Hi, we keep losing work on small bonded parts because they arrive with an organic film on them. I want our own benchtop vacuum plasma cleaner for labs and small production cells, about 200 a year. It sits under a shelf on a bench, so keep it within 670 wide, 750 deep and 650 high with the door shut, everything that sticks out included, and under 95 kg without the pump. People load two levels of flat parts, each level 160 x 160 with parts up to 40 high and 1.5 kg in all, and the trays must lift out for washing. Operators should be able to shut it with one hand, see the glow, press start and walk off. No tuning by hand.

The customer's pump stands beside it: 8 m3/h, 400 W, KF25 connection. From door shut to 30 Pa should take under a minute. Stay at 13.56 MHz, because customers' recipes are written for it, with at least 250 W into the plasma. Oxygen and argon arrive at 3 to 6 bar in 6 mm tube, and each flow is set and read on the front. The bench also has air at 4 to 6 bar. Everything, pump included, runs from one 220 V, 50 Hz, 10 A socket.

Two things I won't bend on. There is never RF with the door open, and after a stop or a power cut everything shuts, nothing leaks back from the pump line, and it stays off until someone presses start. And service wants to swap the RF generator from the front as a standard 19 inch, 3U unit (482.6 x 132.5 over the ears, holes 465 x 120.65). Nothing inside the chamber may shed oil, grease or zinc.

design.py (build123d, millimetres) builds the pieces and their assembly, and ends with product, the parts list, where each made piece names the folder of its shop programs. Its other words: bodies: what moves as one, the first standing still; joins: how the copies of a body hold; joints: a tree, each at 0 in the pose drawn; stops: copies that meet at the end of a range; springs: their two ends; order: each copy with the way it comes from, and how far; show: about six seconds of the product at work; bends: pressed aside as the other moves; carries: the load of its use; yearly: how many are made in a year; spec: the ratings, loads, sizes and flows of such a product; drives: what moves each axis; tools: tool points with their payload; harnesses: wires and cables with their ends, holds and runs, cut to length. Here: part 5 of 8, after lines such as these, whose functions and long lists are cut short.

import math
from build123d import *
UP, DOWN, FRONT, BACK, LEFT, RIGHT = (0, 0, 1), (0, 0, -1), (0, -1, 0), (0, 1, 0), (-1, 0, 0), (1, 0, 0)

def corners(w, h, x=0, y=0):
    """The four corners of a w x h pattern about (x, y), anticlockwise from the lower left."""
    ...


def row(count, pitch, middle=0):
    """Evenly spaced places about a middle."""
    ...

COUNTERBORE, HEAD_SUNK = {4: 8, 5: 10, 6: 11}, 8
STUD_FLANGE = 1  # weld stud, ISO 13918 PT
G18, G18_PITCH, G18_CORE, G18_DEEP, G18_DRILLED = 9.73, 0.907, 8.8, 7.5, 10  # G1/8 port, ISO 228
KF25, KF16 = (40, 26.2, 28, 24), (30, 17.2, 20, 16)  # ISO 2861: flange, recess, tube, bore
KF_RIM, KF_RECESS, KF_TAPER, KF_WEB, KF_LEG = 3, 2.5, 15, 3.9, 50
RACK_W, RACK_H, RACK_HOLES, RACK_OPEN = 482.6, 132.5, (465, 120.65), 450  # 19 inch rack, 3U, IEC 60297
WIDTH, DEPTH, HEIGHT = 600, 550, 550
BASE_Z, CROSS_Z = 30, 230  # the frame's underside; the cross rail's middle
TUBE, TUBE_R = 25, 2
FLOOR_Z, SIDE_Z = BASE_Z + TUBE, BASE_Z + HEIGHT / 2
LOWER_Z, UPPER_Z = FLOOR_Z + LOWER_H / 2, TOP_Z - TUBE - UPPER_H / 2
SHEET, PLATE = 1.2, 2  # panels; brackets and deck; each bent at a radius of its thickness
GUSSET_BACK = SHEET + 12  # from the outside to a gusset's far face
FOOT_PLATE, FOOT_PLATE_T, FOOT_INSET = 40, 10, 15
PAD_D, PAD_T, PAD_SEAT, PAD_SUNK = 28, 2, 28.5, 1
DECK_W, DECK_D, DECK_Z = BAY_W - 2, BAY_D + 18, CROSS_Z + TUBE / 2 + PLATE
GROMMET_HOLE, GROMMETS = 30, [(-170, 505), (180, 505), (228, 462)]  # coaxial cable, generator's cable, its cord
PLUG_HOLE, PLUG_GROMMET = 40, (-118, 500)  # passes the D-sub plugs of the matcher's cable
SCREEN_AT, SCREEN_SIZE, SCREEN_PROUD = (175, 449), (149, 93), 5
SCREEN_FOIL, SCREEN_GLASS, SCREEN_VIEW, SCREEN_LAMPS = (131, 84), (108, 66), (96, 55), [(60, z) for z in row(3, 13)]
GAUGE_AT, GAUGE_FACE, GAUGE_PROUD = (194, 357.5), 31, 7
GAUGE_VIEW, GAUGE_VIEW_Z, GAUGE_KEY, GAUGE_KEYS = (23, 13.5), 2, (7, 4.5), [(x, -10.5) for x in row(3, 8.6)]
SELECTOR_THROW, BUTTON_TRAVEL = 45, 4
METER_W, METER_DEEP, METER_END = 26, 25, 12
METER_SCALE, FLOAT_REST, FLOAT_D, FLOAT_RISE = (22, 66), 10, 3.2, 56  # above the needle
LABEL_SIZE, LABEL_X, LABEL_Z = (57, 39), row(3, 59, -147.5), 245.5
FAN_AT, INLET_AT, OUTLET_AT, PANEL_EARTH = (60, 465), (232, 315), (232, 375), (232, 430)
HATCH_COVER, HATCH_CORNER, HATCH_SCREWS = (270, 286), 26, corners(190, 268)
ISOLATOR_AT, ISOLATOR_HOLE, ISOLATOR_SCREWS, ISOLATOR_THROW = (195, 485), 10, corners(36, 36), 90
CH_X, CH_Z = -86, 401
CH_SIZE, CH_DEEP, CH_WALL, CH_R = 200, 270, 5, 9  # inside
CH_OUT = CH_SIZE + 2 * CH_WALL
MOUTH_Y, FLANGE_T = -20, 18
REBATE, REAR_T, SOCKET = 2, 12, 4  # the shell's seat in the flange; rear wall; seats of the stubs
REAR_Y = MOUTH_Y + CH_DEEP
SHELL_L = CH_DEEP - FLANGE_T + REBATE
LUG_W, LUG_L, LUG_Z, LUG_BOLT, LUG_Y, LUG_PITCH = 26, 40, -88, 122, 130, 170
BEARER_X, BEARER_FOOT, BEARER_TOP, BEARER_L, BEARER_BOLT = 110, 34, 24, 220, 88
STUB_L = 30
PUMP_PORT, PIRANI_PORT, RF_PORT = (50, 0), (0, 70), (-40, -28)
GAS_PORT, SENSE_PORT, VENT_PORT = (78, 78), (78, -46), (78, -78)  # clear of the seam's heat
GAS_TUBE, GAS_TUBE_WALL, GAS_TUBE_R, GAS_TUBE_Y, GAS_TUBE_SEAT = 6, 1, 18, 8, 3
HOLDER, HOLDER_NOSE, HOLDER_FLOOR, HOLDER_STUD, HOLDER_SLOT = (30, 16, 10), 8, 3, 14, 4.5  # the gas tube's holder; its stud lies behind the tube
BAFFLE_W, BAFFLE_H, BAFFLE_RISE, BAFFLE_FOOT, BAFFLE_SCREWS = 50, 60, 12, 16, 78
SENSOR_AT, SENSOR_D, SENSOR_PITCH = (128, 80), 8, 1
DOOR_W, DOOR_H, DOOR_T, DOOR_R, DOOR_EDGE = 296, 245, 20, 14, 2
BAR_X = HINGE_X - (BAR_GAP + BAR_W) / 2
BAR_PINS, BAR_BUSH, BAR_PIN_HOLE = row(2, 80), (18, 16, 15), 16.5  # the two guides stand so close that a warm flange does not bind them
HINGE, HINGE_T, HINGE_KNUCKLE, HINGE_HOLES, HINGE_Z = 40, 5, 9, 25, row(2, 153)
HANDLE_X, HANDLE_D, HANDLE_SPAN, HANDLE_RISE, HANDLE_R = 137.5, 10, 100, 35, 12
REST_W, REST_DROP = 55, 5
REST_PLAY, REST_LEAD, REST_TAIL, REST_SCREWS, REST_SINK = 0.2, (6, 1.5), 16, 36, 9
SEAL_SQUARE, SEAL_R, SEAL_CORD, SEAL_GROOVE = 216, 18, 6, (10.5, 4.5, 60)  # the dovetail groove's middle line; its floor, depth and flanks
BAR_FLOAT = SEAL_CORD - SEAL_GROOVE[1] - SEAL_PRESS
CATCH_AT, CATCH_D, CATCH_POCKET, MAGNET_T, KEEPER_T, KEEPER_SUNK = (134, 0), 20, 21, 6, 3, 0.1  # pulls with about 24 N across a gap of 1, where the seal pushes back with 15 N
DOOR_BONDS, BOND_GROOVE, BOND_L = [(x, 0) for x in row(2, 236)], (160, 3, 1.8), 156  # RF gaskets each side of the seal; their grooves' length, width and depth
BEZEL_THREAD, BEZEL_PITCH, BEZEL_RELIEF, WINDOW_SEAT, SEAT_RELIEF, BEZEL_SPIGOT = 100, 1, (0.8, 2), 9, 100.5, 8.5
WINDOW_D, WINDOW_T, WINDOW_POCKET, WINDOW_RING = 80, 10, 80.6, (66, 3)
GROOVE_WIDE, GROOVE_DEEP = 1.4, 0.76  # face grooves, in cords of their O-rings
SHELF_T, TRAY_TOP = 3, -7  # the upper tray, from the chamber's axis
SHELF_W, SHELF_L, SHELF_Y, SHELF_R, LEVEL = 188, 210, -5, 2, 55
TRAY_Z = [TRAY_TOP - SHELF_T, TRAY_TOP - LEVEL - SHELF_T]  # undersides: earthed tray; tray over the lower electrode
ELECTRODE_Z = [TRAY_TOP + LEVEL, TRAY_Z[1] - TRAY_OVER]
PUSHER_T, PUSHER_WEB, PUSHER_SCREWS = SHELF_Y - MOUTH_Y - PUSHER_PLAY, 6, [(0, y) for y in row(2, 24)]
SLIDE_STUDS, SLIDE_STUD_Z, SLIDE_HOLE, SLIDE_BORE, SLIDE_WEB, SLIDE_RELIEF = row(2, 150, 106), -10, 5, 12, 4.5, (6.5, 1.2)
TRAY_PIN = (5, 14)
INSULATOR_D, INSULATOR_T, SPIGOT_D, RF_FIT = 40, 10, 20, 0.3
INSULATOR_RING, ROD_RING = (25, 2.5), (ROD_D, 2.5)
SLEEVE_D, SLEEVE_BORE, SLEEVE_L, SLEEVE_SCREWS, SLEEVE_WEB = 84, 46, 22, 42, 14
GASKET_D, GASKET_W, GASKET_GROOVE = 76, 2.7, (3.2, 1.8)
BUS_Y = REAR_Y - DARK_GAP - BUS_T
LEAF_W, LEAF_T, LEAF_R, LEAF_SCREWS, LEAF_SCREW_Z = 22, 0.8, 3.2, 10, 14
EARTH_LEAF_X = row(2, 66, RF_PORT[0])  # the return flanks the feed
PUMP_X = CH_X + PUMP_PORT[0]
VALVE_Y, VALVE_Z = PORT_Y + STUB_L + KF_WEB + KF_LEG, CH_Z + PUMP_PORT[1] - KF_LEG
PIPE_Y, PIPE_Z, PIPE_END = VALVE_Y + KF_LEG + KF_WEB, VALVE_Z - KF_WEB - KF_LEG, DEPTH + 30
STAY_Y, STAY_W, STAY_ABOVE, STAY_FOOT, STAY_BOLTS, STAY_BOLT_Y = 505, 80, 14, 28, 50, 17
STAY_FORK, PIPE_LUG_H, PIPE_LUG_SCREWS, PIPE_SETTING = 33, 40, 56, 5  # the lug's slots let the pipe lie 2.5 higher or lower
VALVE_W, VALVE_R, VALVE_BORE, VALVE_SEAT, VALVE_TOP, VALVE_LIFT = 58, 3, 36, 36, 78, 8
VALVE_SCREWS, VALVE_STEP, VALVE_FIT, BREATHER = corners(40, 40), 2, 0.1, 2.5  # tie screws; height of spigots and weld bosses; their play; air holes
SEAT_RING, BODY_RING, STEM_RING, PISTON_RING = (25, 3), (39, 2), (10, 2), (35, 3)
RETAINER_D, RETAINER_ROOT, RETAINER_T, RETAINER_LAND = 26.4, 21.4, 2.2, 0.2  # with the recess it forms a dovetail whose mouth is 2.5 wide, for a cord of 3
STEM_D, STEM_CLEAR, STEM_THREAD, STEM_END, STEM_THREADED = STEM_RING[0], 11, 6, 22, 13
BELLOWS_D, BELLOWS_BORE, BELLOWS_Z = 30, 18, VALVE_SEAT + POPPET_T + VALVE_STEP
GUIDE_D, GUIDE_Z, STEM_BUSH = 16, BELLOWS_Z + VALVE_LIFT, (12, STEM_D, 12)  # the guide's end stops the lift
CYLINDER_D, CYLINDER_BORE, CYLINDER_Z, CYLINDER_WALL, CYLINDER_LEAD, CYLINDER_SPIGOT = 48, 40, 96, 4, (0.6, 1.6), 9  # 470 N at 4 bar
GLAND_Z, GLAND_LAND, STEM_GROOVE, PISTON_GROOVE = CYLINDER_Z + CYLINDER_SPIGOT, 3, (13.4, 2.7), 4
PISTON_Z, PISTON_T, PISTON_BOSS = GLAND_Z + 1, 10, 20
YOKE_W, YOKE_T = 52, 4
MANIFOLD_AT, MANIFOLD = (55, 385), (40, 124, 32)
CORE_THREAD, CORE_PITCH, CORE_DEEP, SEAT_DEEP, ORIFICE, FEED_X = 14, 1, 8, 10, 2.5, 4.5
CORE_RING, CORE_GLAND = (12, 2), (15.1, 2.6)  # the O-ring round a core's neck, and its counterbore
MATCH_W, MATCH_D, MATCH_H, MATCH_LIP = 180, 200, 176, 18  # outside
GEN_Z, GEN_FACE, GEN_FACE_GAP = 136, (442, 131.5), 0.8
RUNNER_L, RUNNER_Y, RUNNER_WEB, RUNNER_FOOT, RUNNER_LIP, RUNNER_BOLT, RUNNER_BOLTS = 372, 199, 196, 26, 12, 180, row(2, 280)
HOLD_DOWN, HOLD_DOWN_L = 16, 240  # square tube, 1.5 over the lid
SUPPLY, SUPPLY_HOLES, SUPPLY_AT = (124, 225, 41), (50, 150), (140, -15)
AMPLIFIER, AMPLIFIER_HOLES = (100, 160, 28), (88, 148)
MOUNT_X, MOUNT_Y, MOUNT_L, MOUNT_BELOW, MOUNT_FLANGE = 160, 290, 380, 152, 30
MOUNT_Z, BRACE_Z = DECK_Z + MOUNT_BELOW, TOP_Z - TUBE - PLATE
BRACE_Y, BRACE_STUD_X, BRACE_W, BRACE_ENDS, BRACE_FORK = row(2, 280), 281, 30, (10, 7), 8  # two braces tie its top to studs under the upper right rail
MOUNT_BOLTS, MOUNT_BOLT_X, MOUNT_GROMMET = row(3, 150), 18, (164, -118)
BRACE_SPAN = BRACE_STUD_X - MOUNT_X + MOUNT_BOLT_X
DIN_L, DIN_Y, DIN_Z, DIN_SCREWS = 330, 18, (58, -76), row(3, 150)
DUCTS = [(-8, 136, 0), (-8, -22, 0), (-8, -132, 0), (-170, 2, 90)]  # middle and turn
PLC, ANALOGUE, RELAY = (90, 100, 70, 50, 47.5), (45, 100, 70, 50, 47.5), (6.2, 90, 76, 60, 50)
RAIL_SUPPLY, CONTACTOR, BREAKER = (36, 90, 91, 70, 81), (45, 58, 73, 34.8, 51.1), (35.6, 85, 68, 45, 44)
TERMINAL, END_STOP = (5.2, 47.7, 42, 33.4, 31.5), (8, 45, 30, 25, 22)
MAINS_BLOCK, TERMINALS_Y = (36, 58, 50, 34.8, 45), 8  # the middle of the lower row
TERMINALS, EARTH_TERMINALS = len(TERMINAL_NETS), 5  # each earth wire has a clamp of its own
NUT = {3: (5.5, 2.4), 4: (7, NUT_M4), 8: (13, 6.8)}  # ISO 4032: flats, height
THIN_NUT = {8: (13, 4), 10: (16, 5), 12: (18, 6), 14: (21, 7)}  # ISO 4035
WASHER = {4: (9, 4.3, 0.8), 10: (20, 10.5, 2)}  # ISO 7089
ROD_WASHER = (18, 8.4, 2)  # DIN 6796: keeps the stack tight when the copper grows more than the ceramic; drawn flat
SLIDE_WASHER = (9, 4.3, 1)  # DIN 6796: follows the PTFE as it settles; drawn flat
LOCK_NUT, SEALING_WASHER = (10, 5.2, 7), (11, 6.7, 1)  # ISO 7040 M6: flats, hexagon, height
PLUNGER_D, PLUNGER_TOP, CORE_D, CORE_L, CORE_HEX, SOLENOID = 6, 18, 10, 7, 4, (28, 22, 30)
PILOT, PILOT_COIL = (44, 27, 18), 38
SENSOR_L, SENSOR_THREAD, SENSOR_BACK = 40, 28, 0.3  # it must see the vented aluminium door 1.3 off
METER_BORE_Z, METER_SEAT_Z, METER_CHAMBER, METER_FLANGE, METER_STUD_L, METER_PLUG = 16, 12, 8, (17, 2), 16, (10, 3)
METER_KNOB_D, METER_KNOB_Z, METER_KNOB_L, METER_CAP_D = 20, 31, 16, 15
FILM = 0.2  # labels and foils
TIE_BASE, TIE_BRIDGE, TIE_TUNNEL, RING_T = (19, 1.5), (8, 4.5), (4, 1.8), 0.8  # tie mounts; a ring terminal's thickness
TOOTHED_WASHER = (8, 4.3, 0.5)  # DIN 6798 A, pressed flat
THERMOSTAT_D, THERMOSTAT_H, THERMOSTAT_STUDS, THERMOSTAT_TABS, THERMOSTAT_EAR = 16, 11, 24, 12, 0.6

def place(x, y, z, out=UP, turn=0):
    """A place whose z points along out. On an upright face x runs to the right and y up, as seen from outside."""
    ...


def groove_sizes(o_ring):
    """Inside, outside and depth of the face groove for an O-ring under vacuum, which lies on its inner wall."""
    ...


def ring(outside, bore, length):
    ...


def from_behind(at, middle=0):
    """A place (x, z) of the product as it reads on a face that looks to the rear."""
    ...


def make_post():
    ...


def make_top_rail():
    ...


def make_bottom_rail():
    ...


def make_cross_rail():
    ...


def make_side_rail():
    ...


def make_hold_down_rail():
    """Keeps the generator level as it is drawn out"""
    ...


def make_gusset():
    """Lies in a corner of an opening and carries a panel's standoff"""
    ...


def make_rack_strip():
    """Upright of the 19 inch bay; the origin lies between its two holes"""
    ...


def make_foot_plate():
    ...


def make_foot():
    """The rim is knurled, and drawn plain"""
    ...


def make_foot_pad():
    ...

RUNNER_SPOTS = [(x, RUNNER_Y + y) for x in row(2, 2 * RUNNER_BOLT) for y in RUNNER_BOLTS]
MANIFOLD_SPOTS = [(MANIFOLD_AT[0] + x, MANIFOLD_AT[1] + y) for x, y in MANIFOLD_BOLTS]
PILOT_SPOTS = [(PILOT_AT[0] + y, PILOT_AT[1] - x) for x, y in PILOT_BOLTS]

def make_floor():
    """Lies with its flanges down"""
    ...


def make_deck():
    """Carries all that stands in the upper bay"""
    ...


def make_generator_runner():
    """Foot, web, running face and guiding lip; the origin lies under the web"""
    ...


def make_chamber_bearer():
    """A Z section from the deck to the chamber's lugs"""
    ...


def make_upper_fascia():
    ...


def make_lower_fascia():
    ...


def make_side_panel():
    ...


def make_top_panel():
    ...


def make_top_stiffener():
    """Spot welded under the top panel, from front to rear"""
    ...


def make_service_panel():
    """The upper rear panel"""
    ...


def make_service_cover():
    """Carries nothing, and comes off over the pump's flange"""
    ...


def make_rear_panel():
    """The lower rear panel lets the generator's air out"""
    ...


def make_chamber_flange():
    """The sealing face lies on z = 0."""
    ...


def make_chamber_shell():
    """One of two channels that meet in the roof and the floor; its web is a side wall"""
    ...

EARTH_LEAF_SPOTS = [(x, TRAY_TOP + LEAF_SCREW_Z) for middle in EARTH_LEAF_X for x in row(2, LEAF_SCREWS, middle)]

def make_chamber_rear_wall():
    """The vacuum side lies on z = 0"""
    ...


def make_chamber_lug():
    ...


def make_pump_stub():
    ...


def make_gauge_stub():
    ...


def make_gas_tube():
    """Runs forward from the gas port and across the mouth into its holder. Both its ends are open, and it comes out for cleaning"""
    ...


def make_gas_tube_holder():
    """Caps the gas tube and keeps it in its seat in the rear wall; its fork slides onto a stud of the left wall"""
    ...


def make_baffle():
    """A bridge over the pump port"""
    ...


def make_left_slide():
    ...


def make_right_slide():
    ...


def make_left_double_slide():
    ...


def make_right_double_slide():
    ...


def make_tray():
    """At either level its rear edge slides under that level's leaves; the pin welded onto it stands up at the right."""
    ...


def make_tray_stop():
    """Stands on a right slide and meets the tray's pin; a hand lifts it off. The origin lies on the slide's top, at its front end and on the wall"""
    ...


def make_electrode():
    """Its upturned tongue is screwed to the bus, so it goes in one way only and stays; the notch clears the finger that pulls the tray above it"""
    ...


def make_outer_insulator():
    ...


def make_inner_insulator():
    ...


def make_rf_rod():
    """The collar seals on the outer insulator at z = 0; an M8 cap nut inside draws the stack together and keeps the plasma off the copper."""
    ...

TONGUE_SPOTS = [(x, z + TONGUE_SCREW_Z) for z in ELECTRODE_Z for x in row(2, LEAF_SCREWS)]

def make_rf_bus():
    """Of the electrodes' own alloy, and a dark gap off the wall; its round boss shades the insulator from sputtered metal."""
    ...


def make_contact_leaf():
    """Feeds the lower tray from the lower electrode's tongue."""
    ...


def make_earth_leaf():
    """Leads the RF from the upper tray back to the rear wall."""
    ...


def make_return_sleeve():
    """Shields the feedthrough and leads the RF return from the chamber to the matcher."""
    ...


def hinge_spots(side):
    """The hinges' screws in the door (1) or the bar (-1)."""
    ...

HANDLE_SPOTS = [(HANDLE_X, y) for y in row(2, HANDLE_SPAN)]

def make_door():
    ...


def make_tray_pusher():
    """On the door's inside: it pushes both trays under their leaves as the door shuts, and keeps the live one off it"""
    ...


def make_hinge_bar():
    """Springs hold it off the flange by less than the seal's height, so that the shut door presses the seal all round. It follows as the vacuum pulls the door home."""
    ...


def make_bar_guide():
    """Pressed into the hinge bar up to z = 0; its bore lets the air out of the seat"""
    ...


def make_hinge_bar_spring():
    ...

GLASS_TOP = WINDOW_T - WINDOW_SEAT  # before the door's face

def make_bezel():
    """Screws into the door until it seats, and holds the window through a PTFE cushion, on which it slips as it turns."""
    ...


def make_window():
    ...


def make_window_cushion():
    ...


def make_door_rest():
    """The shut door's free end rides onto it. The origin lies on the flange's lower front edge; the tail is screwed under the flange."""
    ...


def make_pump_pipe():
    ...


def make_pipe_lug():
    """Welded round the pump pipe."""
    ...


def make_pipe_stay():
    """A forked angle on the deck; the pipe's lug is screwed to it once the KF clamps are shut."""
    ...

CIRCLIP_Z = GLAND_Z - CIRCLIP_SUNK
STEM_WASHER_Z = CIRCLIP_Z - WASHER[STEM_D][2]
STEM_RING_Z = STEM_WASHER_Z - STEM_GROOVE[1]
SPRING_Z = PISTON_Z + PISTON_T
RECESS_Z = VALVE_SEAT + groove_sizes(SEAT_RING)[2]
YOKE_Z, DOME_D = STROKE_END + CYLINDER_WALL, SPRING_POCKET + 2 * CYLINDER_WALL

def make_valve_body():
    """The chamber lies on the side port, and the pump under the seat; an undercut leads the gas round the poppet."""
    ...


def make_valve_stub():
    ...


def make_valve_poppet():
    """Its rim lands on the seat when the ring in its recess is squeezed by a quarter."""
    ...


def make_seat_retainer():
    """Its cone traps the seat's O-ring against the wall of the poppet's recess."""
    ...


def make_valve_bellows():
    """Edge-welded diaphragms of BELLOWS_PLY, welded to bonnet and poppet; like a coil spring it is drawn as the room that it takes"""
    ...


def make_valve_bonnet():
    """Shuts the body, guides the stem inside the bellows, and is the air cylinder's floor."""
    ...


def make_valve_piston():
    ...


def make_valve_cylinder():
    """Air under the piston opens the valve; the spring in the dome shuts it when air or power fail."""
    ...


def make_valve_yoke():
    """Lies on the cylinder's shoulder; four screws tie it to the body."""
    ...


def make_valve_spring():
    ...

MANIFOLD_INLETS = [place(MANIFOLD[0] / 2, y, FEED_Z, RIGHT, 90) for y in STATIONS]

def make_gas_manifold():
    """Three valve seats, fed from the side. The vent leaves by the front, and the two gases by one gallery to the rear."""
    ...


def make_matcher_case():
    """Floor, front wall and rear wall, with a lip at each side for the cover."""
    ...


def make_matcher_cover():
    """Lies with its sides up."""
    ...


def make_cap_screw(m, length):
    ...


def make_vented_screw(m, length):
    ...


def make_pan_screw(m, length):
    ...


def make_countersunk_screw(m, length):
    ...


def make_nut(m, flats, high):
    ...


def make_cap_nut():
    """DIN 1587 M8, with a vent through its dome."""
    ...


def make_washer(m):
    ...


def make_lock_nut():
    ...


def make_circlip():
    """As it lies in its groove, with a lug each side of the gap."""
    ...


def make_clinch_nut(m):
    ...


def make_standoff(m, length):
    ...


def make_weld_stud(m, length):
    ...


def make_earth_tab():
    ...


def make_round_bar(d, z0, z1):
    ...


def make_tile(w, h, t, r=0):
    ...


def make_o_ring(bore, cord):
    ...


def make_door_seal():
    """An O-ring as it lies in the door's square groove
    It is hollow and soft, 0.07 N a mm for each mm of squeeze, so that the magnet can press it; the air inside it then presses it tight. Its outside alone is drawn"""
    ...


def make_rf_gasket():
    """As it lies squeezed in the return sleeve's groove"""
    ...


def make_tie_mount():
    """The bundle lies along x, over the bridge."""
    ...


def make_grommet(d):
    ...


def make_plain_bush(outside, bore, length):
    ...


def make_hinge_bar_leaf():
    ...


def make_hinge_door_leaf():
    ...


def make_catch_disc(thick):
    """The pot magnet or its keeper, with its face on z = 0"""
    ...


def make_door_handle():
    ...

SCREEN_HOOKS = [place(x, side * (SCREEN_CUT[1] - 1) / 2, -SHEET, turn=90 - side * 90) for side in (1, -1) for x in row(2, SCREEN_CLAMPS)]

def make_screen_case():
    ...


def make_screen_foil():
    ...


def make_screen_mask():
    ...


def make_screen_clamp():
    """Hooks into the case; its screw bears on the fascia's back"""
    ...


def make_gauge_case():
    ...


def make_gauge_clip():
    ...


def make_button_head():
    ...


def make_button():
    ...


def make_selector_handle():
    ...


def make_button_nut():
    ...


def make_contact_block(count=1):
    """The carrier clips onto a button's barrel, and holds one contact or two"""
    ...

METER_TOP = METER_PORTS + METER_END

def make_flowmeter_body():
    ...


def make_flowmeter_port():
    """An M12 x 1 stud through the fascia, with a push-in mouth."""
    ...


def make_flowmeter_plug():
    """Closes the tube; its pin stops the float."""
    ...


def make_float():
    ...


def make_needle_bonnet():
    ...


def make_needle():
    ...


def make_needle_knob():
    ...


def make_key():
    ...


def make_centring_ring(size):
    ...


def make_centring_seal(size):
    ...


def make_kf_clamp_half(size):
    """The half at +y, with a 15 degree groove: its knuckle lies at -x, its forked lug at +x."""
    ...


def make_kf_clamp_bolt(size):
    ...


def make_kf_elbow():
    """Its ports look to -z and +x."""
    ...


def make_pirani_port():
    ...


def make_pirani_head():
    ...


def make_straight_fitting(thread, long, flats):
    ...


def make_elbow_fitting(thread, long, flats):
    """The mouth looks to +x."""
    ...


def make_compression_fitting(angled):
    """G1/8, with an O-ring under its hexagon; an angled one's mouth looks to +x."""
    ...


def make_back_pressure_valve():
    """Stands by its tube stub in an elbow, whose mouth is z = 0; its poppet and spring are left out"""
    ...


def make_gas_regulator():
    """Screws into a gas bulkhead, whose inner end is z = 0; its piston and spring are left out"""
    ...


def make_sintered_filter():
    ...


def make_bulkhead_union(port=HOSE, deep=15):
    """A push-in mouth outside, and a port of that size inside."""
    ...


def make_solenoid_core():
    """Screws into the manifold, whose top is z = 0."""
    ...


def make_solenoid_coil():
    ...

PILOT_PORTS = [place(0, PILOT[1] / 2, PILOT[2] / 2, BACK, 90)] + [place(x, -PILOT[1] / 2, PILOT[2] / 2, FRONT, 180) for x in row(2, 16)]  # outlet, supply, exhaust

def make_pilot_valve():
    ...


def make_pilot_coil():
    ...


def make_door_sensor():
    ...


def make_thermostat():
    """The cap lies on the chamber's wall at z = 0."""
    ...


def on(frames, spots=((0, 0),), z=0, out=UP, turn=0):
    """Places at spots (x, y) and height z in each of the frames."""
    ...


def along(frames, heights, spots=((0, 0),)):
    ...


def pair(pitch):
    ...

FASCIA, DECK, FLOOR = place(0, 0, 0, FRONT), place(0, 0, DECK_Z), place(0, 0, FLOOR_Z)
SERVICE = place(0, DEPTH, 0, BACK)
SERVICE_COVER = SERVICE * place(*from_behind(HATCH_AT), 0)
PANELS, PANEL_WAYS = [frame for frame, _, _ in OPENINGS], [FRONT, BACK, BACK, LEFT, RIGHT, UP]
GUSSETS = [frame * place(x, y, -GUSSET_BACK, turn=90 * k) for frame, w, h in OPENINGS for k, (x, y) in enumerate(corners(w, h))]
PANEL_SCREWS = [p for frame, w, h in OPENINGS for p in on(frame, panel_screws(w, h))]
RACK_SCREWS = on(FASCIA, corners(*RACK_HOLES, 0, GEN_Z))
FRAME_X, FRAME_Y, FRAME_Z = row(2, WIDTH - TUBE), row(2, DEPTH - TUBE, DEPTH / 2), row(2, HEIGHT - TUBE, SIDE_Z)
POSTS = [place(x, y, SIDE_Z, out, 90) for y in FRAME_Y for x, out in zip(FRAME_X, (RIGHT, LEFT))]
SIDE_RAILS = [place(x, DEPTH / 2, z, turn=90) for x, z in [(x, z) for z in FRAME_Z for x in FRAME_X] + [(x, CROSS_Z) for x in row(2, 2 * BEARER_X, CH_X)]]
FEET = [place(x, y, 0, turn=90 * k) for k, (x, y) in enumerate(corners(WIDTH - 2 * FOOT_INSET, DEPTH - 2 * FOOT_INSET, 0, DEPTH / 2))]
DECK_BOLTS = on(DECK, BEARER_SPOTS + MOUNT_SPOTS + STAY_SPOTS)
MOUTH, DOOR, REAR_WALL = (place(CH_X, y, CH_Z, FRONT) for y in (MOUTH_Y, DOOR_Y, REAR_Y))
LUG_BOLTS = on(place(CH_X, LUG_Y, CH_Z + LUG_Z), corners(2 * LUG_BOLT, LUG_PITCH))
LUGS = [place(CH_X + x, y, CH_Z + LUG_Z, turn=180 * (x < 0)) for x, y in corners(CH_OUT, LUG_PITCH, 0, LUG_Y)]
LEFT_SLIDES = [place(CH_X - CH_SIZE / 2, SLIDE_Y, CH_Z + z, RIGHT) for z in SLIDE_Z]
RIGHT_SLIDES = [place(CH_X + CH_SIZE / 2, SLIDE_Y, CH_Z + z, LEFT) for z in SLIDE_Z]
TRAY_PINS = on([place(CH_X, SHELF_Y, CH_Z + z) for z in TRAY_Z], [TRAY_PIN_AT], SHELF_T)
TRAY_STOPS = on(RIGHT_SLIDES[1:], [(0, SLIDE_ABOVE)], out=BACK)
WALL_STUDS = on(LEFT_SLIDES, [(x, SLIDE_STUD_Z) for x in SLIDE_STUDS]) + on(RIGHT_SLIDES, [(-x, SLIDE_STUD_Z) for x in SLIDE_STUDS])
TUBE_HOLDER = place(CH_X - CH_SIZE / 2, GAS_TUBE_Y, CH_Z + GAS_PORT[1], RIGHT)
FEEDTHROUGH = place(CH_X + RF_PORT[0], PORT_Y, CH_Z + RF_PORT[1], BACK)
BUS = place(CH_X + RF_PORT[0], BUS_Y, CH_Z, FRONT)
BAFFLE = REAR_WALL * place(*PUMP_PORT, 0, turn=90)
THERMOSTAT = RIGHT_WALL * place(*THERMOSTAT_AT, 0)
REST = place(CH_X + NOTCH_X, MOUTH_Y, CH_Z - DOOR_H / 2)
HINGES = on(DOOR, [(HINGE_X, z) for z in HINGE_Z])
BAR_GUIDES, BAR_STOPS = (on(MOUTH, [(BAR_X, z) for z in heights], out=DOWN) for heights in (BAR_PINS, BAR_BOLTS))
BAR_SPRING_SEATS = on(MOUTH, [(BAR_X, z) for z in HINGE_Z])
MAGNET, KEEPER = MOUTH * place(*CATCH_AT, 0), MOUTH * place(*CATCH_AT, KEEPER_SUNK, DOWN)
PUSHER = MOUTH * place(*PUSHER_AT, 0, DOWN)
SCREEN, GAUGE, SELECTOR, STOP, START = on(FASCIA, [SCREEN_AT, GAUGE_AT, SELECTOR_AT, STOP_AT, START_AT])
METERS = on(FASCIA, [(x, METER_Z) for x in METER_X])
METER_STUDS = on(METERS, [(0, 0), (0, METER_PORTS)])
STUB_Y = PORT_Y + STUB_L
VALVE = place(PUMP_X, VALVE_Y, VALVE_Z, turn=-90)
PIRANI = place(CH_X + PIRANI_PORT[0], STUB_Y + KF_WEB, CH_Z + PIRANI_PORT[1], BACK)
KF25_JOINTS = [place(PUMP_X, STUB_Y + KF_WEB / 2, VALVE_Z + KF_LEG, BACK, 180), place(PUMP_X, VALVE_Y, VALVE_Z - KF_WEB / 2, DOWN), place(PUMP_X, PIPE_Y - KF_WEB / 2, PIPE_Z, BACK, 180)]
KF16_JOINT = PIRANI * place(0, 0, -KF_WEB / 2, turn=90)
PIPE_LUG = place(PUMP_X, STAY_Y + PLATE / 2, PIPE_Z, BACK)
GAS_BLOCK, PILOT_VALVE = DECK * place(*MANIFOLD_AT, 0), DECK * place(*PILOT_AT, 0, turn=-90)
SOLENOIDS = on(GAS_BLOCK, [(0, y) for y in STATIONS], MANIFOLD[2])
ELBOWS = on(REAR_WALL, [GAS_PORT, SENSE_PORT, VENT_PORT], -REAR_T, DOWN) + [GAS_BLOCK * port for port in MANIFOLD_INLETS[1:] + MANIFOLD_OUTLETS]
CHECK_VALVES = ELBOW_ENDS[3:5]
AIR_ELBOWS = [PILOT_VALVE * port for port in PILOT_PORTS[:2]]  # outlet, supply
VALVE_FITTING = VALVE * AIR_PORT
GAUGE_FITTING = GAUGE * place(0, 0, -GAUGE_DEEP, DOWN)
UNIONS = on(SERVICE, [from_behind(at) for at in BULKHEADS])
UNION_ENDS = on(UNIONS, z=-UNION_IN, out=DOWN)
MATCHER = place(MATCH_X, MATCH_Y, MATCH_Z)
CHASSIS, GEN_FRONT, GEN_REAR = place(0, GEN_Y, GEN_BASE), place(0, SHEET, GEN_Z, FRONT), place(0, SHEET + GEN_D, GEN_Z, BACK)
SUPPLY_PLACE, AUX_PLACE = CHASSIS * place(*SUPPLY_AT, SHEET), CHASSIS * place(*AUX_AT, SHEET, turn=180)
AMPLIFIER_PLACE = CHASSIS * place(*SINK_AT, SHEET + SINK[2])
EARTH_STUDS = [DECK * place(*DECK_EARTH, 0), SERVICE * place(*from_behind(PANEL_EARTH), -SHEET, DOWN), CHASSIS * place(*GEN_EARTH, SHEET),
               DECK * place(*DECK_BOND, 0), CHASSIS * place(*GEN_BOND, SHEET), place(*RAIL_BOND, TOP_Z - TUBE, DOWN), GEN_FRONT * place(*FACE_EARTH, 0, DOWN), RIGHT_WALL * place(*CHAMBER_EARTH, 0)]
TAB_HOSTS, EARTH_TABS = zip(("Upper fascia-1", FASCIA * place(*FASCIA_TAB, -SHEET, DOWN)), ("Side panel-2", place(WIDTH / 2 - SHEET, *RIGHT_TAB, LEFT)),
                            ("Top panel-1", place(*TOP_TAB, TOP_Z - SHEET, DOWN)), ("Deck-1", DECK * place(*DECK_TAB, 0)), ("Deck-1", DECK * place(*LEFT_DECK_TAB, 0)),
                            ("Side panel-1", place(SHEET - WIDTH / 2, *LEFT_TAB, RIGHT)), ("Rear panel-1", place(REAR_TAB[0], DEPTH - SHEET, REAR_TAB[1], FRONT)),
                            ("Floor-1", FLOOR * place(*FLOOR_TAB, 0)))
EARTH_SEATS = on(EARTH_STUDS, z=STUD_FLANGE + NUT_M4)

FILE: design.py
# ---- Mounting plate
MOUNT = place(MOUNT_X, MOUNT_Y, MOUNT_Z, RIGHT)
DUCT_PLACES = [MOUNT * place(y, z, 0, turn=turn) for y, z, turn in DUCTS]
BRACES = [place(MOUNT_X - MOUNT_BOLT_X, MOUNT_Y + y, BRACE_Z) for y in BRACE_Y]
BRACE_STUDS = on(BRACES, [(BRACE_SPAN, 0)], PLATE, DOWN)


def on_rail(y, z, devices):
    """Devices side by side about y, on the rail at height z."""
    widths = [device[0] for device in devices]
    return on(MOUNT, [(y + sum(widths[:k]) + (w - sum(widths)) / 2, z) for k, w in enumerate(widths)])


UPPER_SIZES = [END_STOP, PLC, ANALOGUE, RELAY, RELAY, RELAY, RAIL_SUPPLY, CONTACTOR, MAINS_BLOCK, BREAKER, END_STOP]
UPPER_ROW = on_rail(DIN_Y, DIN_Z[0], UPPER_SIZES)
LOWER_ROW = on_rail(TERMINALS_Y, DIN_Z[1], [END_STOP] + [TERMINAL] * (TERMINALS + EARTH_TERMINALS) + [END_STOP])
RAIL_ENDS = [UPPER_ROW[0], UPPER_ROW[-1], LOWER_ROW[0], LOWER_ROW[-1]]

# ---- Tie mounts, by what they are stuck to
TIES = {
    "Generator chassis-1": {name: CHASSIS * place(x, y, SHEET, turn=turn) for name, x, y, turn in (
        ("mains rear", 125, 135, 0), ("mains middle", 67.5, -65, 90), ("mains front", -50, -150, 0), ("12 V", 60, -156, 0), ("monitor", -35, -75, 155), ("fan rear", -72, 100, 90), ("fan front", -82, -95, 90),
        ("mains corner", 32, -134, 40), ("12 V left", -22, -170, 0), ("fan middle", -73, 8, 90), ("monitor rear", -104, 0, 150))},
    "Amplifier supply-1": {"PLC tail front": SUPPLY_PLACE * place(-15, -40, SUPPLY[2], turn=100), "PLC tail rear": SUPPLY_PLACE * place(-35, 80, SUPPLY[2], turn=100),
                           "matcher tail": SUPPLY_PLACE * place(-50, -85, SUPPLY[2], turn=125), "mains side": SUPPLY_PLACE * place(-SUPPLY[0] / 2, 75, 12, LEFT),
                           "mains top": SUPPLY_PLACE * place(20, -25, SUPPLY[2])},
    "RF amplifier-1": {"matcher tail front": AMPLIFIER_PLACE * place(18, -62, AMPLIFIER[2], turn=118), "matcher tail rear": AMPLIFIER_PLACE * place(-34, 42, AMPLIFIER[2], turn=120)},
    "Deck-1": {name: DECK * place(x, y, 0, turn=90) for name, x, y in (
        ("gas A rear", 105, 420), ("gas A front", 105, 290), ("gas B rear", 119, 395), ("gas B front", 119, 260), ("air rear", 18, 395), ("air front", 18, 335),
        ("gas A meter", 103, 90), ("gas B meter", 124, 82))},
    "Service panel-1": {"inlet link": SERVICE * place(*from_behind((ISOLATOR_AT[0], OUTLET_AT[1])), -SHEET, DOWN, 90)},
    "Mounting plate-1": {"pilot front": MOUNT * place(-70, -58, -PLATE, DOWN), "pirani": MOUNT * place(150, 30, -PLATE, DOWN, 90), "cord": MOUNT * place(165, -41, 0, turn=90),
                         "pirani low": MOUNT * place(160, -40, -PLATE, DOWN, 90), "pilot rear": MOUNT * place(-10, -58, -PLATE, DOWN),
                         **{name: MOUNT * place(-MOUNT_L / 2, z, -MOUNT_FLANGE / 2, LEFT, 90) for name, z in (("thermostat", 42), ("door", 82))},
                         **{name: MOUNT * place(MOUNT_L / 2, z, -MOUNT_FLANGE / 2, RIGHT) for name, z in (("fan lead", -60), ("pump low", 40), ("pump high", 100))}},
}
TIE_PLACES = {name: frame for mounts in TIES.values() for name, frame in mounts.items()}


# ================================================================ Assembly

if __name__ == "__main__":
    def at(places, piece):
        return [p * piece for p in places]

    m3_nut, m4_nut, m4_clinch, m6_clinch = make_nut(3, *NUT[3]), make_nut(4, *NUT[4]), make_clinch_nut(4), make_clinch_nut(6)
    m3x6_pan, m4x8_pan, m4x10_pan, m4x8_cap = make_pan_screw(3, 6), make_pan_screw(4, 8), make_pan_screw(4, 10), make_cap_screw(4, 8)
    key, gauge_key = make_key(), make_tile(*GAUGE_KEY, 1.8, 1)
    assembly = Compound(children=[
        # ---- Frame
        *at(POSTS, make_post()),  # Post
        *at([place(0, y, FRAME_Z[0], turn=turn) for y, turn in zip(FRAME_Y, (0, 180))], make_bottom_rail()),  # Bottom rail
        *at([place(0, y, FRAME_Z[1], DOWN) for y in FRAME_Y], make_top_rail()),  # Top rail
        *at([place(0, y, CROSS_Z) for y in FRAME_Y], make_cross_rail()),  # Cross rail
        *at(SIDE_RAILS, make_side_rail()),  # Side rail
        *at([place(x, TUBE + HOLD_DOWN_L / 2, CROSS_Z - (TUBE + HOLD_DOWN) / 2, turn=90) for x in row(2, 2 * BEARER_X, CH_X)], make_hold_down_rail()),  # Hold down rail
        *at(GUSSETS, make_gusset()),  # Gusset
        *at(on(PANEL_SCREWS, z=-GUSSET_BACK), make_standoff(4, 12)),  # Panel standoff
        *at([place(x, GUSSET_BACK - PLATE / 2, GEN_Z, out) for x, out in zip(row(2, RACK_HOLES[0]), (BACK, FRONT))], make_rack_strip()),  # Rack strip
        *at(on(RACK_SCREWS, z=-GUSSET_BACK), make_standoff(5, 10)),  # Rack standoff
        place(0, DEPTH / 2, FLOOR_Z, DOWN) * make_floor(),  # Floor-1
        place(0, DEPTH / 2, DECK_Z - PLATE) * make_deck(),  # Deck-1
        *at(on(FEET, z=BASE_Z - FOOT_PLATE_T), make_foot_plate()),  # Foot plate
        *at(on(FEET, z=PAD_T - PAD_SUNK), make_foot()),  # Foot
        *at(FEET, make_foot_pad()),  # Foot pad
        *at(on(FEET, z=BASE_Z - FOOT_PLATE_T, out=DOWN), make_nut(10, *THIN_NUT[10])),  # Foot nut
        *at([place(x, RUNNER_Y, FLOOR_Z, turn=180 * (x < 0)) for x in row(2, 2 * RUNNER_WEB)], make_generator_runner()),  # Generator runner
        *at(on(FLOOR, RUNNER_SPOTS, PLATE), m4x8_cap),  # Runner screw
        *at(on(FLOOR, RUNNER_SPOTS, -SHEET, DOWN), m4_clinch),  # Floor nut
        *at([place(CH_X + x, LUG_Y, DECK_Z, turn=180 * (x < 0)) for x in row(2, 2 * BEARER_X)], make_chamber_bearer()),  # Chamber bearer
        *at(on(DECK_BOLTS, z=PLATE), make_cap_screw(6, 12)),  # Deck screw
        *at(on(DECK_BOLTS, z=-PLATE, out=DOWN), m6_clinch),  # Deck nut
        *at(on(DECK, GROMMETS) + on(MOUNT, [MOUNT_GROMMET]), make_grommet(GROMMET_HOLE)),  # Grommet
        DECK * place(*PLUG_GROMMET, 0) * make_grommet(PLUG_HOLE),  # Large grommet-1
        *at(TIE_PLACES.values(), make_tie_mount()),  # Tie mount
        *at(EARTH_STUDS[:-2], make_weld_stud(4, 12)),  # Earth stud
        EARTH_STUDS[-2] * make_weld_stud(4, 12),  # Face earth stud-1
        EARTH_STUDS[-1] * make_weld_stud(4, 10),  # Chamber earth stud-1
        *at(EARTH_TABS, make_earth_tab()),  # Earth tab
        *at(on(EARTH_STUDS, z=STUD_FLANGE) + on(EARTH_SEATS, z=RING_T + TOOTHED_WASHER[2]), m4_nut),  # Earth nut
        *at(on(EARTH_SEATS, z=RING_T), ring(*TOOTHED_WASHER)),  # Toothed washer
        # ---- Panels
        PANELS[0] * make_upper_fascia(),  # Upper fascia-1
        PANELS[1] * make_service_panel(),  # Service panel-1
        SERVICE_COVER * make_service_cover(),  # Service cover-1
        *at(on(SERVICE_COVER, HATCH_SCREWS, PLATE), m4x10_pan),  # Service cover screw
        *at(on(SERVICE_COVER, HATCH_SCREWS, -SHEET, DOWN), m4_clinch),  # Service cover nut
        PANELS[2] * make_rear_panel(),  # Rear panel-1
        *at(PANELS[3:5], make_side_panel()),  # Side panel
        PANELS[5] * make_top_panel(),  # Top panel-1
        PANELS[5] * place(0, 0, -SHEET, DOWN) * make_top_stiffener(),  # Top stiffener-1
        place(0, 0, LOWER_Z, FRONT) * make_lower_fascia(),  # Lower fascia-1
        *at(PANEL_SCREWS, m4x10_pan),  # Panel screw
        *at(RACK_SCREWS, make_pan_screw(5, 12)),  # Rack screw
        *at(on(FASCIA, [(x, LABEL_Z) for x in LABEL_X]), make_tile(*LABEL_SIZE, FILM, 1)),  # Warning label
        # ---- Chamber
        MOUTH * make_chamber_flange(),  # Chamber flange-1
        *at([place(CH_X + x, REAR_Y - SHELL_L / 2, CH_Z, out, 90) for x, out in zip(row(2, CH_OUT), (RIGHT, LEFT))], make_chamber_shell()),  # Chamber shell
        REAR_WALL * make_chamber_rear_wall(),  # Chamber rear wall-1
        *at(LUGS, make_chamber_lug()),  # Chamber lug
        *at(on(LUG_BOLTS, z=CH_WALL), make_cap_screw(6, 16)),  # Lug screw
        *at(on(LUG_BOLTS, z=-PLATE, out=DOWN), m6_clinch),  # Bearer nut
        *at([place(PUMP_X, STUB_Y, VALVE_Z + KF_LEG, FRONT), place(PUMP_X, PIPE_Y, PIPE_Z, BACK), place(PUMP_X, PIPE_END, PIPE_Z, FRONT)], make_pump_stub()),  # Pump stub
        PIRANI * place(0, 0, -KF_WEB, DOWN) * make_gauge_stub(),  # Gauge stub-1
        place(CH_X + GAS_PORT[0], REAR_Y + GAS_TUBE_SEAT, CH_Z + GAS_PORT[1]) * make_gas_tube(),  # Gas tube-1
        TUBE_HOLDER * make_gas_tube_holder(),  # Gas tube holder-1
        TUBE_HOLDER * place(HOLDER_STUD, 0, 0) * make_weld_stud(4, 16),  # Holder stud-1
        TUBE_HOLDER * place(HOLDER_STUD, 0, HOLDER[2]) * make_washer(4),  # Holder washer-1
        TUBE_HOLDER * place(HOLDER_STUD, 0, HOLDER[2] + WASHER[4][2]) * m4_nut,  # Holder nut-1
        BAFFLE * make_baffle(),  # Baffle-1
        *at(on(BAFFLE, pair(BAFFLE_SCREWS), SHEET), make_vented_screw(4, 6)),  # Baffle screw
        *at(WALL_STUDS, make_weld_stud(4, 10)),  # Slide stud
        *at(on(WALL_STUDS, z=SLIDE_WEB), ring(*SLIDE_WASHER)),  # Slide washer
        *at(on(WALL_STUDS, z=SLIDE_WEB + SLIDE_WASHER[2]), m4_nut),  # Slide nut
        *at(LEFT_SLIDES[:2], make_left_slide()),  # Left slide
        *at(RIGHT_SLIDES[:2], make_right_slide()),  # Right slide
        LEFT_SLIDES[2] * make_left_double_slide(),  # Left double slide-1
        RIGHT_SLIDES[2] * make_right_double_slide(),  # Right double slide-1
        *at([place(CH_X, SHELF_Y, CH_Z + z) for z in TRAY_Z], make_tray()),  # Tray
        *at(TRAY_PINS, make_weld_stud(*TRAY_PIN)),  # Tray pin
        *at(TRAY_STOPS, make_tray_stop()),  # Tray stop
        *at([place(CH_X, SHELF_Y, CH_Z + z) for z in ELECTRODE_Z], make_electrode()),  # Electrode
        MOUTH * place(*SENSOR_AT, -SENSOR_BACK) * make_door_sensor(),  # Door sensor-1
        MOUTH * place(*SENSOR_AT, -FLANGE_T, DOWN) * make_nut(8, *THIN_NUT[8]),  # Sensor nut-1
        THERMOSTAT * make_thermostat(),  # Thermostat-1
        *at(on(THERMOSTAT, pair(THERMOSTAT_STUDS)), make_weld_stud(3, 6)),  # Thermostat stud
        *at(on(THERMOSTAT, pair(THERMOSTAT_STUDS), STUD_FLANGE + THERMOSTAT_EAR), m3_nut),  # Thermostat nut
        REST * make_door_rest(),  # Door rest-1
        *at(on(REST, [(x, REST_TAIL / 2) for x in row(2, REST_SCREWS)], -REST_DROP, DOWN), make_countersunk_screw(4, 12)),  # Rest screw
        # ---- RF feedthrough
        FEEDTHROUGH * make_outer_insulator(),  # Outer insulator-1
        REAR_WALL * place(*RF_PORT, -SOCKET) * make_inner_insulator(),  # Inner insulator-1
        FEEDTHROUGH * place(0, 0, INSULATOR_T) * make_rf_rod(),  # RF rod-1
        FEEDTHROUGH * place(0, 0, -GROOVE_DEEP * INSULATOR_RING[1] / 2) * make_o_ring(*INSULATOR_RING),  # Insulator O-ring-1
        FEEDTHROUGH * place(0, 0, INSULATOR_T - GROOVE_DEEP * ROD_RING[1] / 2) * make_o_ring(*ROD_RING),  # Rod O-ring-1
        BUS * make_rf_bus(),  # RF bus-1
        BUS * place(0, RF_PORT[1], 0) * ring(*ROD_WASHER),  # Rod washer-1
        BUS * place(0, RF_PORT[1], ROD_WASHER[2]) * make_cap_nut(),  # Rod nut-1
        place(CH_X + RF_PORT[0], BUS_Y - SHELF_T, CH_Z + TRAY_Z[1] + SHELF_T, turn=-90) * make_contact_leaf(),  # Contact leaf-1
        *at(on(BUS, TONGUE_SPOTS[:2], SHELF_T) + on(BUS, TONGUE_SPOTS[2:], SHELF_T + LEAF_T), make_cap_screw(4, 10)),  # Electrode screw
        *at([place(CH_X + x, REAR_Y, CH_Z + TRAY_TOP, turn=-90) for x in EARTH_LEAF_X], make_earth_leaf()),  # Earth leaf
        *at(on(REAR_WALL, EARTH_LEAF_SPOTS, LEAF_T), make_vented_screw(4, 6)),  # Leaf screw
        FEEDTHROUGH * make_return_sleeve(),  # Return sleeve-1
        *at(on(FEEDTHROUGH, corners(SLEEVE_SCREWS, SLEEVE_SCREWS), SLEEVE_WEB), make_cap_screw(4, 20)),  # Sleeve screw
        FEEDTHROUGH * place(0, 0, SLEEVE_L) * make_rf_gasket(),  # RF gasket-1
        # ---- Door
        DOOR * make_door(),  # Door-1
        DOOR * place(BAR_X, 0, 0) * make_hinge_bar(),  # Hinge bar-1
        *at(BAR_GUIDES, make_plain_bush(*BAR_BUSH)),  # Hinge bar bush
        *at(BAR_GUIDES, make_bar_guide()),  # Bar guide
        *at(BAR_SPRING_SEATS, make_hinge_bar_spring()),  # Hinge bar spring
        *at(on(BAR_STOPS, z=FLANGE_T + BAR_FLOAT), make_cap_screw(6, 30)),  # Bar stop screw
        MAGNET * make_catch_disc(MAGNET_T),  # Door magnet-1
        KEEPER * make_catch_disc(KEEPER_T),  # Magnet keeper-1
        *at([MAGNET, KEEPER], make_countersunk_screw(4, 12)),  # Catch screw
        *at(on(MOUTH, DOOR_BONDS), make_tile(GASKET_W, BOND_L, BOND_GROOVE[2])),  # Door contact strip
        *at(HINGES, make_hinge_bar_leaf()),  # Hinge bar leaf
        *at(HINGES, make_hinge_door_leaf()),  # Hinge door leaf
        *at(on(DOOR, hinge_spots(1) + hinge_spots(-1), HINGE_T), make_countersunk_screw(5, 16)),  # Hinge screw
        DOOR * place(HANDLE_X, 0, 0) * make_door_handle(),  # Door handle-1
        *at(on(DOOR, HANDLE_SPOTS, HEAD_SUNK - DOOR_T, DOWN), make_cap_screw(5, 20)),  # Door handle screw
        DOOR * place(0, 0, SEAL_GROOVE[1] - SEAL_CORD / 2 - DOOR_T) * make_door_seal(),  # Door seal-1
        PUSHER * make_tray_pusher(),  # Tray pusher-1
        *at(on(PUSHER, PUSHER_SCREWS, PUSHER_WEB), make_vented_screw(4, 12)),  # Pusher screw
        DOOR * place(0, 0, -WINDOW_SEAT - GROOVE_DEEP * WINDOW_RING[1] / 2) * make_o_ring(*WINDOW_RING),  # Window O-ring-1
        DOOR * place(0, 0, -WINDOW_SEAT) * make_window(),  # Window-1
        DOOR * place(0, 0, GLASS_TOP) * make_window_cushion(),  # Window cushion-1
        DOOR * make_bezel(),  # Bezel-1
        # ---- Controls
        SCREEN * make_screen_case(),  # Screen case-1
        SCREEN * place(0, 0, SCREEN_PROUD - FILM) * make_screen_foil(),  # Screen foil-1
        SCREEN * place(0, 0, SCREEN_PROUD - 2) * make_screen_mask(),  # Screen mask-1
        SCREEN * place(0, 0, SCREEN_PROUD - 2) * make_tile(*SCREEN_VIEW, 1.5),  # Screen display-1
        *at(on(SCREEN, SCREEN_LAMPS, SCREEN_PROUD), make_round_bar(3, -2, 0)),  # Screen lamp
        *at([SCREEN * hook for hook in SCREEN_HOOKS], make_screen_clamp()),  # Screen clamp
        GAUGE * make_gauge_case(),  # Gauge case-1
        GAUGE * place(0, GAUGE_VIEW_Z, GAUGE_PROUD - 1) * make_tile(*GAUGE_VIEW, 0.8),  # Gauge display-1
        *at(on(GAUGE, GAUGE_KEYS[::2], GAUGE_PROUD - 1), gauge_key),  # Gauge key
        GAUGE * place(*GAUGE_KEYS[1], GAUGE_PROUD - 1) * gauge_key,  # Gauge set key-1
        GAUGE * place(0, 0, -SHEET) * make_gauge_clip(),  # Gauge clip-1
        GAUGE_FITTING * make_compression_fitting(False),  # Gauge fitting-1
        SELECTOR * make_button_head(),  # Selector head-1
        SELECTOR * place(0, 0, 0, turn=-SELECTOR_THROW / 2) * make_selector_handle(),  # Selector handle-1
        STOP * make_button_head(),  # Stop head-1
        STOP * make_button(),  # Stop button-1
        START * make_button_head(),  # Start head-1
        START * make_button(),  # Start button-1
        *at(on([SELECTOR, STOP, START], z=-SHEET, out=DOWN), make_button_nut()),  # Button nut
        SELECTOR * make_contact_block(),  # Selector contacts-1
        STOP * make_contact_block(),  # Stop contacts-1
        START * make_contact_block(2),  # Start contacts-1
        *at(METERS, make_flowmeter_body()),  # Flowmeter body
        *at(METER_STUDS, make_flowmeter_port()),  # Flowmeter port
        *at(on(METER_STUDS, z=-SHEET, out=DOWN), make_nut(12, *THIN_NUT[12])),  # Flowmeter nut
        *at(on(METERS, [(0, METER_TOP)], METER_BORE_Z, BACK), make_flowmeter_plug()),  # Flowmeter plug
        *at(on(METERS, [(0, FLOAT_REST)], METER_BORE_Z), make_float()),  # Float
        *at(on(METERS, z=METER_DEEP), make_needle_bonnet()),  # Needle bonnet
        *at(METERS, make_needle()),  # Needle
        *at(on(METERS, z=METER_KNOB_Z), make_needle_knob()),  # Needle knob
        *at(on(METERS, z=METER_KNOB_Z + METER_KNOB_L), make_round_bar(METER_CAP_D, -1, 0)),  # Needle knob cap
        # ---- Pump line
        VALVE * make_valve_body(),  # Valve body-1
        *at([VALVE, VALVE * place(KF_LEG, 0, KF_LEG, LEFT)], make_valve_stub()),  # Valve stub
        VALVE * make_valve_poppet(),  # Valve poppet-1
        VALVE * place(0, 0, VALVE_SEAT + groove_sizes(SEAT_RING)[2] / 2) * make_o_ring(*SEAT_RING),  # Seat O-ring-1
        VALVE * place(0, 0, RECESS_Z - RETAINER_T) * make_seat_retainer(),  # Seat retainer-1
        VALVE * place(0, 0, RECESS_Z - RETAINER_T, DOWN) * make_vented_screw(4, 8),  # Retainer screw-1

        VALVE * place(0, 0, BELLOWS_Z) * make_valve_bellows(),  # Valve bellows-1
        VALVE * make_valve_bonnet(),  # Valve bonnet-1
        VALVE * place(0, 0, VALVE_TOP - groove_sizes(BODY_RING)[2] / 2) * make_o_ring(*BODY_RING),  # Bonnet O-ring-1
        VALVE * place(0, 0, GUIDE_Z) * make_plain_bush(*STEM_BUSH),  # Stem bush-1
        VALVE * place(0, 0, STEM_RING_Z + STEM_GROOVE[1] / 2) * make_o_ring(*STEM_RING),  # Stem O-ring-1
        VALVE * place(0, 0, STEM_WASHER_Z) * make_washer(STEM_D),  # Stem washer-1
        VALVE * place(0, 0, CIRCLIP_Z) * make_circlip(),  # Stem circlip-1
        VALVE * place(0, 0, PISTON_Z) * make_valve_piston(),  # Valve piston-1
        *at(along([VALVE], [PISTON_Z + PISTON_T / 2, CYLINDER_Z + CYLINDER_SPIGOT / 2]), make_o_ring(*PISTON_RING)),  # Cylinder O-ring
        VALVE * place(0, 0, SPRING_Z + VALVE_STEP) * ring(*SEALING_WASHER),  # Piston washer-1
        VALVE * place(0, 0, SPRING_Z + VALVE_STEP + SEALING_WASHER[2]) * make_lock_nut(),  # Piston nut-1
        VALVE * place(0, 0, SPRING_Z) * make_valve_spring(),  # Valve spring-1
        VALVE * make_valve_cylinder(),  # Valve cylinder-1
        VALVE * place(0, 0, YOKE_Z) * make_valve_yoke(),  # Valve yoke-1
        *at(on(VALVE, VALVE_SCREWS, YOKE_Z + YOKE_T), make_cap_screw(4, 70)),  # Valve screw
        VALVE_FITTING * make_straight_fitting(5, 4, 8),  # Valve fitting-1
        place(PUMP_X, VALVE_Y, PIPE_Z, DOWN, -90) * make_kf_elbow(),  # Pump elbow-1
        place(PUMP_X, PIPE_Y + STUB_L + SOCKET, PIPE_Z, BACK) * make_pump_pipe(),  # Pump pipe-1
        place(PUMP_X, STAY_Y, DECK_Z, turn=-90) * make_pipe_stay(),  # Pipe stay-1
        PIPE_LUG * make_pipe_lug(),  # Pipe lug-1
        *at(on(PIPE_LUG, pair(PIPE_LUG_SCREWS), PLATE), make_cap_screw(6, 12)),  # Stay screw
        *at(on(PIPE_LUG, pair(PIPE_LUG_SCREWS), -PLATE, DOWN), m6_clinch),  # Stay nut
        *at(KF25_JOINTS, make_centring_ring(KF25)),  # KF25 ring
        *at(KF25_JOINTS, make_centring_seal(KF25)),  # KF25 seal
        *at([frame * place(0, 0, 0, out) for frame in KF25_JOINTS for out in (UP, DOWN)], make_kf_clamp_half(KF25)),  # KF25 clamp
        *at(KF25_JOINTS, make_kf_clamp_bolt(KF25)),  # KF25 clamp bolt
        KF16_JOINT * make_centring_ring(KF16),  # KF16 ring-1
        KF16_JOINT * make_centring_seal(KF16),  # KF16 seal-1
        *at([KF16_JOINT * place(0, 0, 0, out) for out in (UP, DOWN)], make_kf_clamp_half(KF16)),  # KF16 clamp
        KF16_JOINT * make_kf_clamp_bolt(KF16),  # KF16 clamp bolt-1
        PIRANI * make_pirani_port(),  # Pirani port-1
        PIRANI * make_pirani_head(),  # Pirani head-1
        # ---- Gas and air
        GAS_BLOCK * make_gas_manifold(),  # Gas manifold-1
        *at(on(DECK, MANIFOLD_SPOTS, MANIFOLD[2]), make_cap_screw(4, 40)),  # Manifold screw
        *at(on(DECK, MANIFOLD_SPOTS, -PLATE, DOWN), m4_clinch),  # Manifold nut
        *at(SOLENOIDS, make_solenoid_core()),  # Solenoid core
        *at(on(SOLENOIDS, z=-CORE_GLAND[1] / 2), make_o_ring(*CORE_RING)),  # Core O-ring
        *at(SOLENOIDS, make_solenoid_coil()),  # Solenoid coil
        *at(SOLENOIDS, make_round_bar(PLUNGER_D, -SEAT_DEEP, PLUNGER_TOP)),  # Solenoid plunger
        PILOT_VALVE * make_pilot_valve(),  # Pilot valve-1
        PILOT_VALVE * make_pilot_coil(),  # Pilot coil-1
        *at(on(DECK, PILOT_SPOTS, PILOT[2]), make_cap_screw(3, 25)),  # Pilot screw
        *at(on(DECK, PILOT_SPOTS, -PLATE, DOWN), make_clinch_nut(3)),  # Pilot nut
        *at(ELBOWS, make_compression_fitting(True)),  # Compression elbow
        *at(CHECK_VALVES, make_back_pressure_valve()),  # Back pressure valve
        *at(AIR_ELBOWS, make_elbow_fitting(G18, 6, 13)),  # Elbow fitting
        GAS_BLOCK * MANIFOLD_INLETS[0] * make_sintered_filter(),  # Vent filter-1
        PILOT_VALVE * PILOT_PORTS[2] * make_sintered_filter(),  # Silencer-1
        *at(UNIONS[:2], make_bulkhead_union(G18, G18_DEEP)),  # Gas bulkhead
        *at(UNION_ENDS[:2], make_gas_regulator()),  # Gas regulator
        UNIONS[2] * make_bulkhead_union(),  # Bulkhead union-1
        *at(on(UNIONS, z=-SHEET, out=DOWN), make_nut(14, *THIN_NUT[14])),  # Union nut
        # ---- Matcher
        MATCHER * make_matcher_case(),  # Matcher case-1
        MATCHER * place(0, 0, MATCH_H, DOWN) * make_matcher_cover(),  # Matcher cover-1
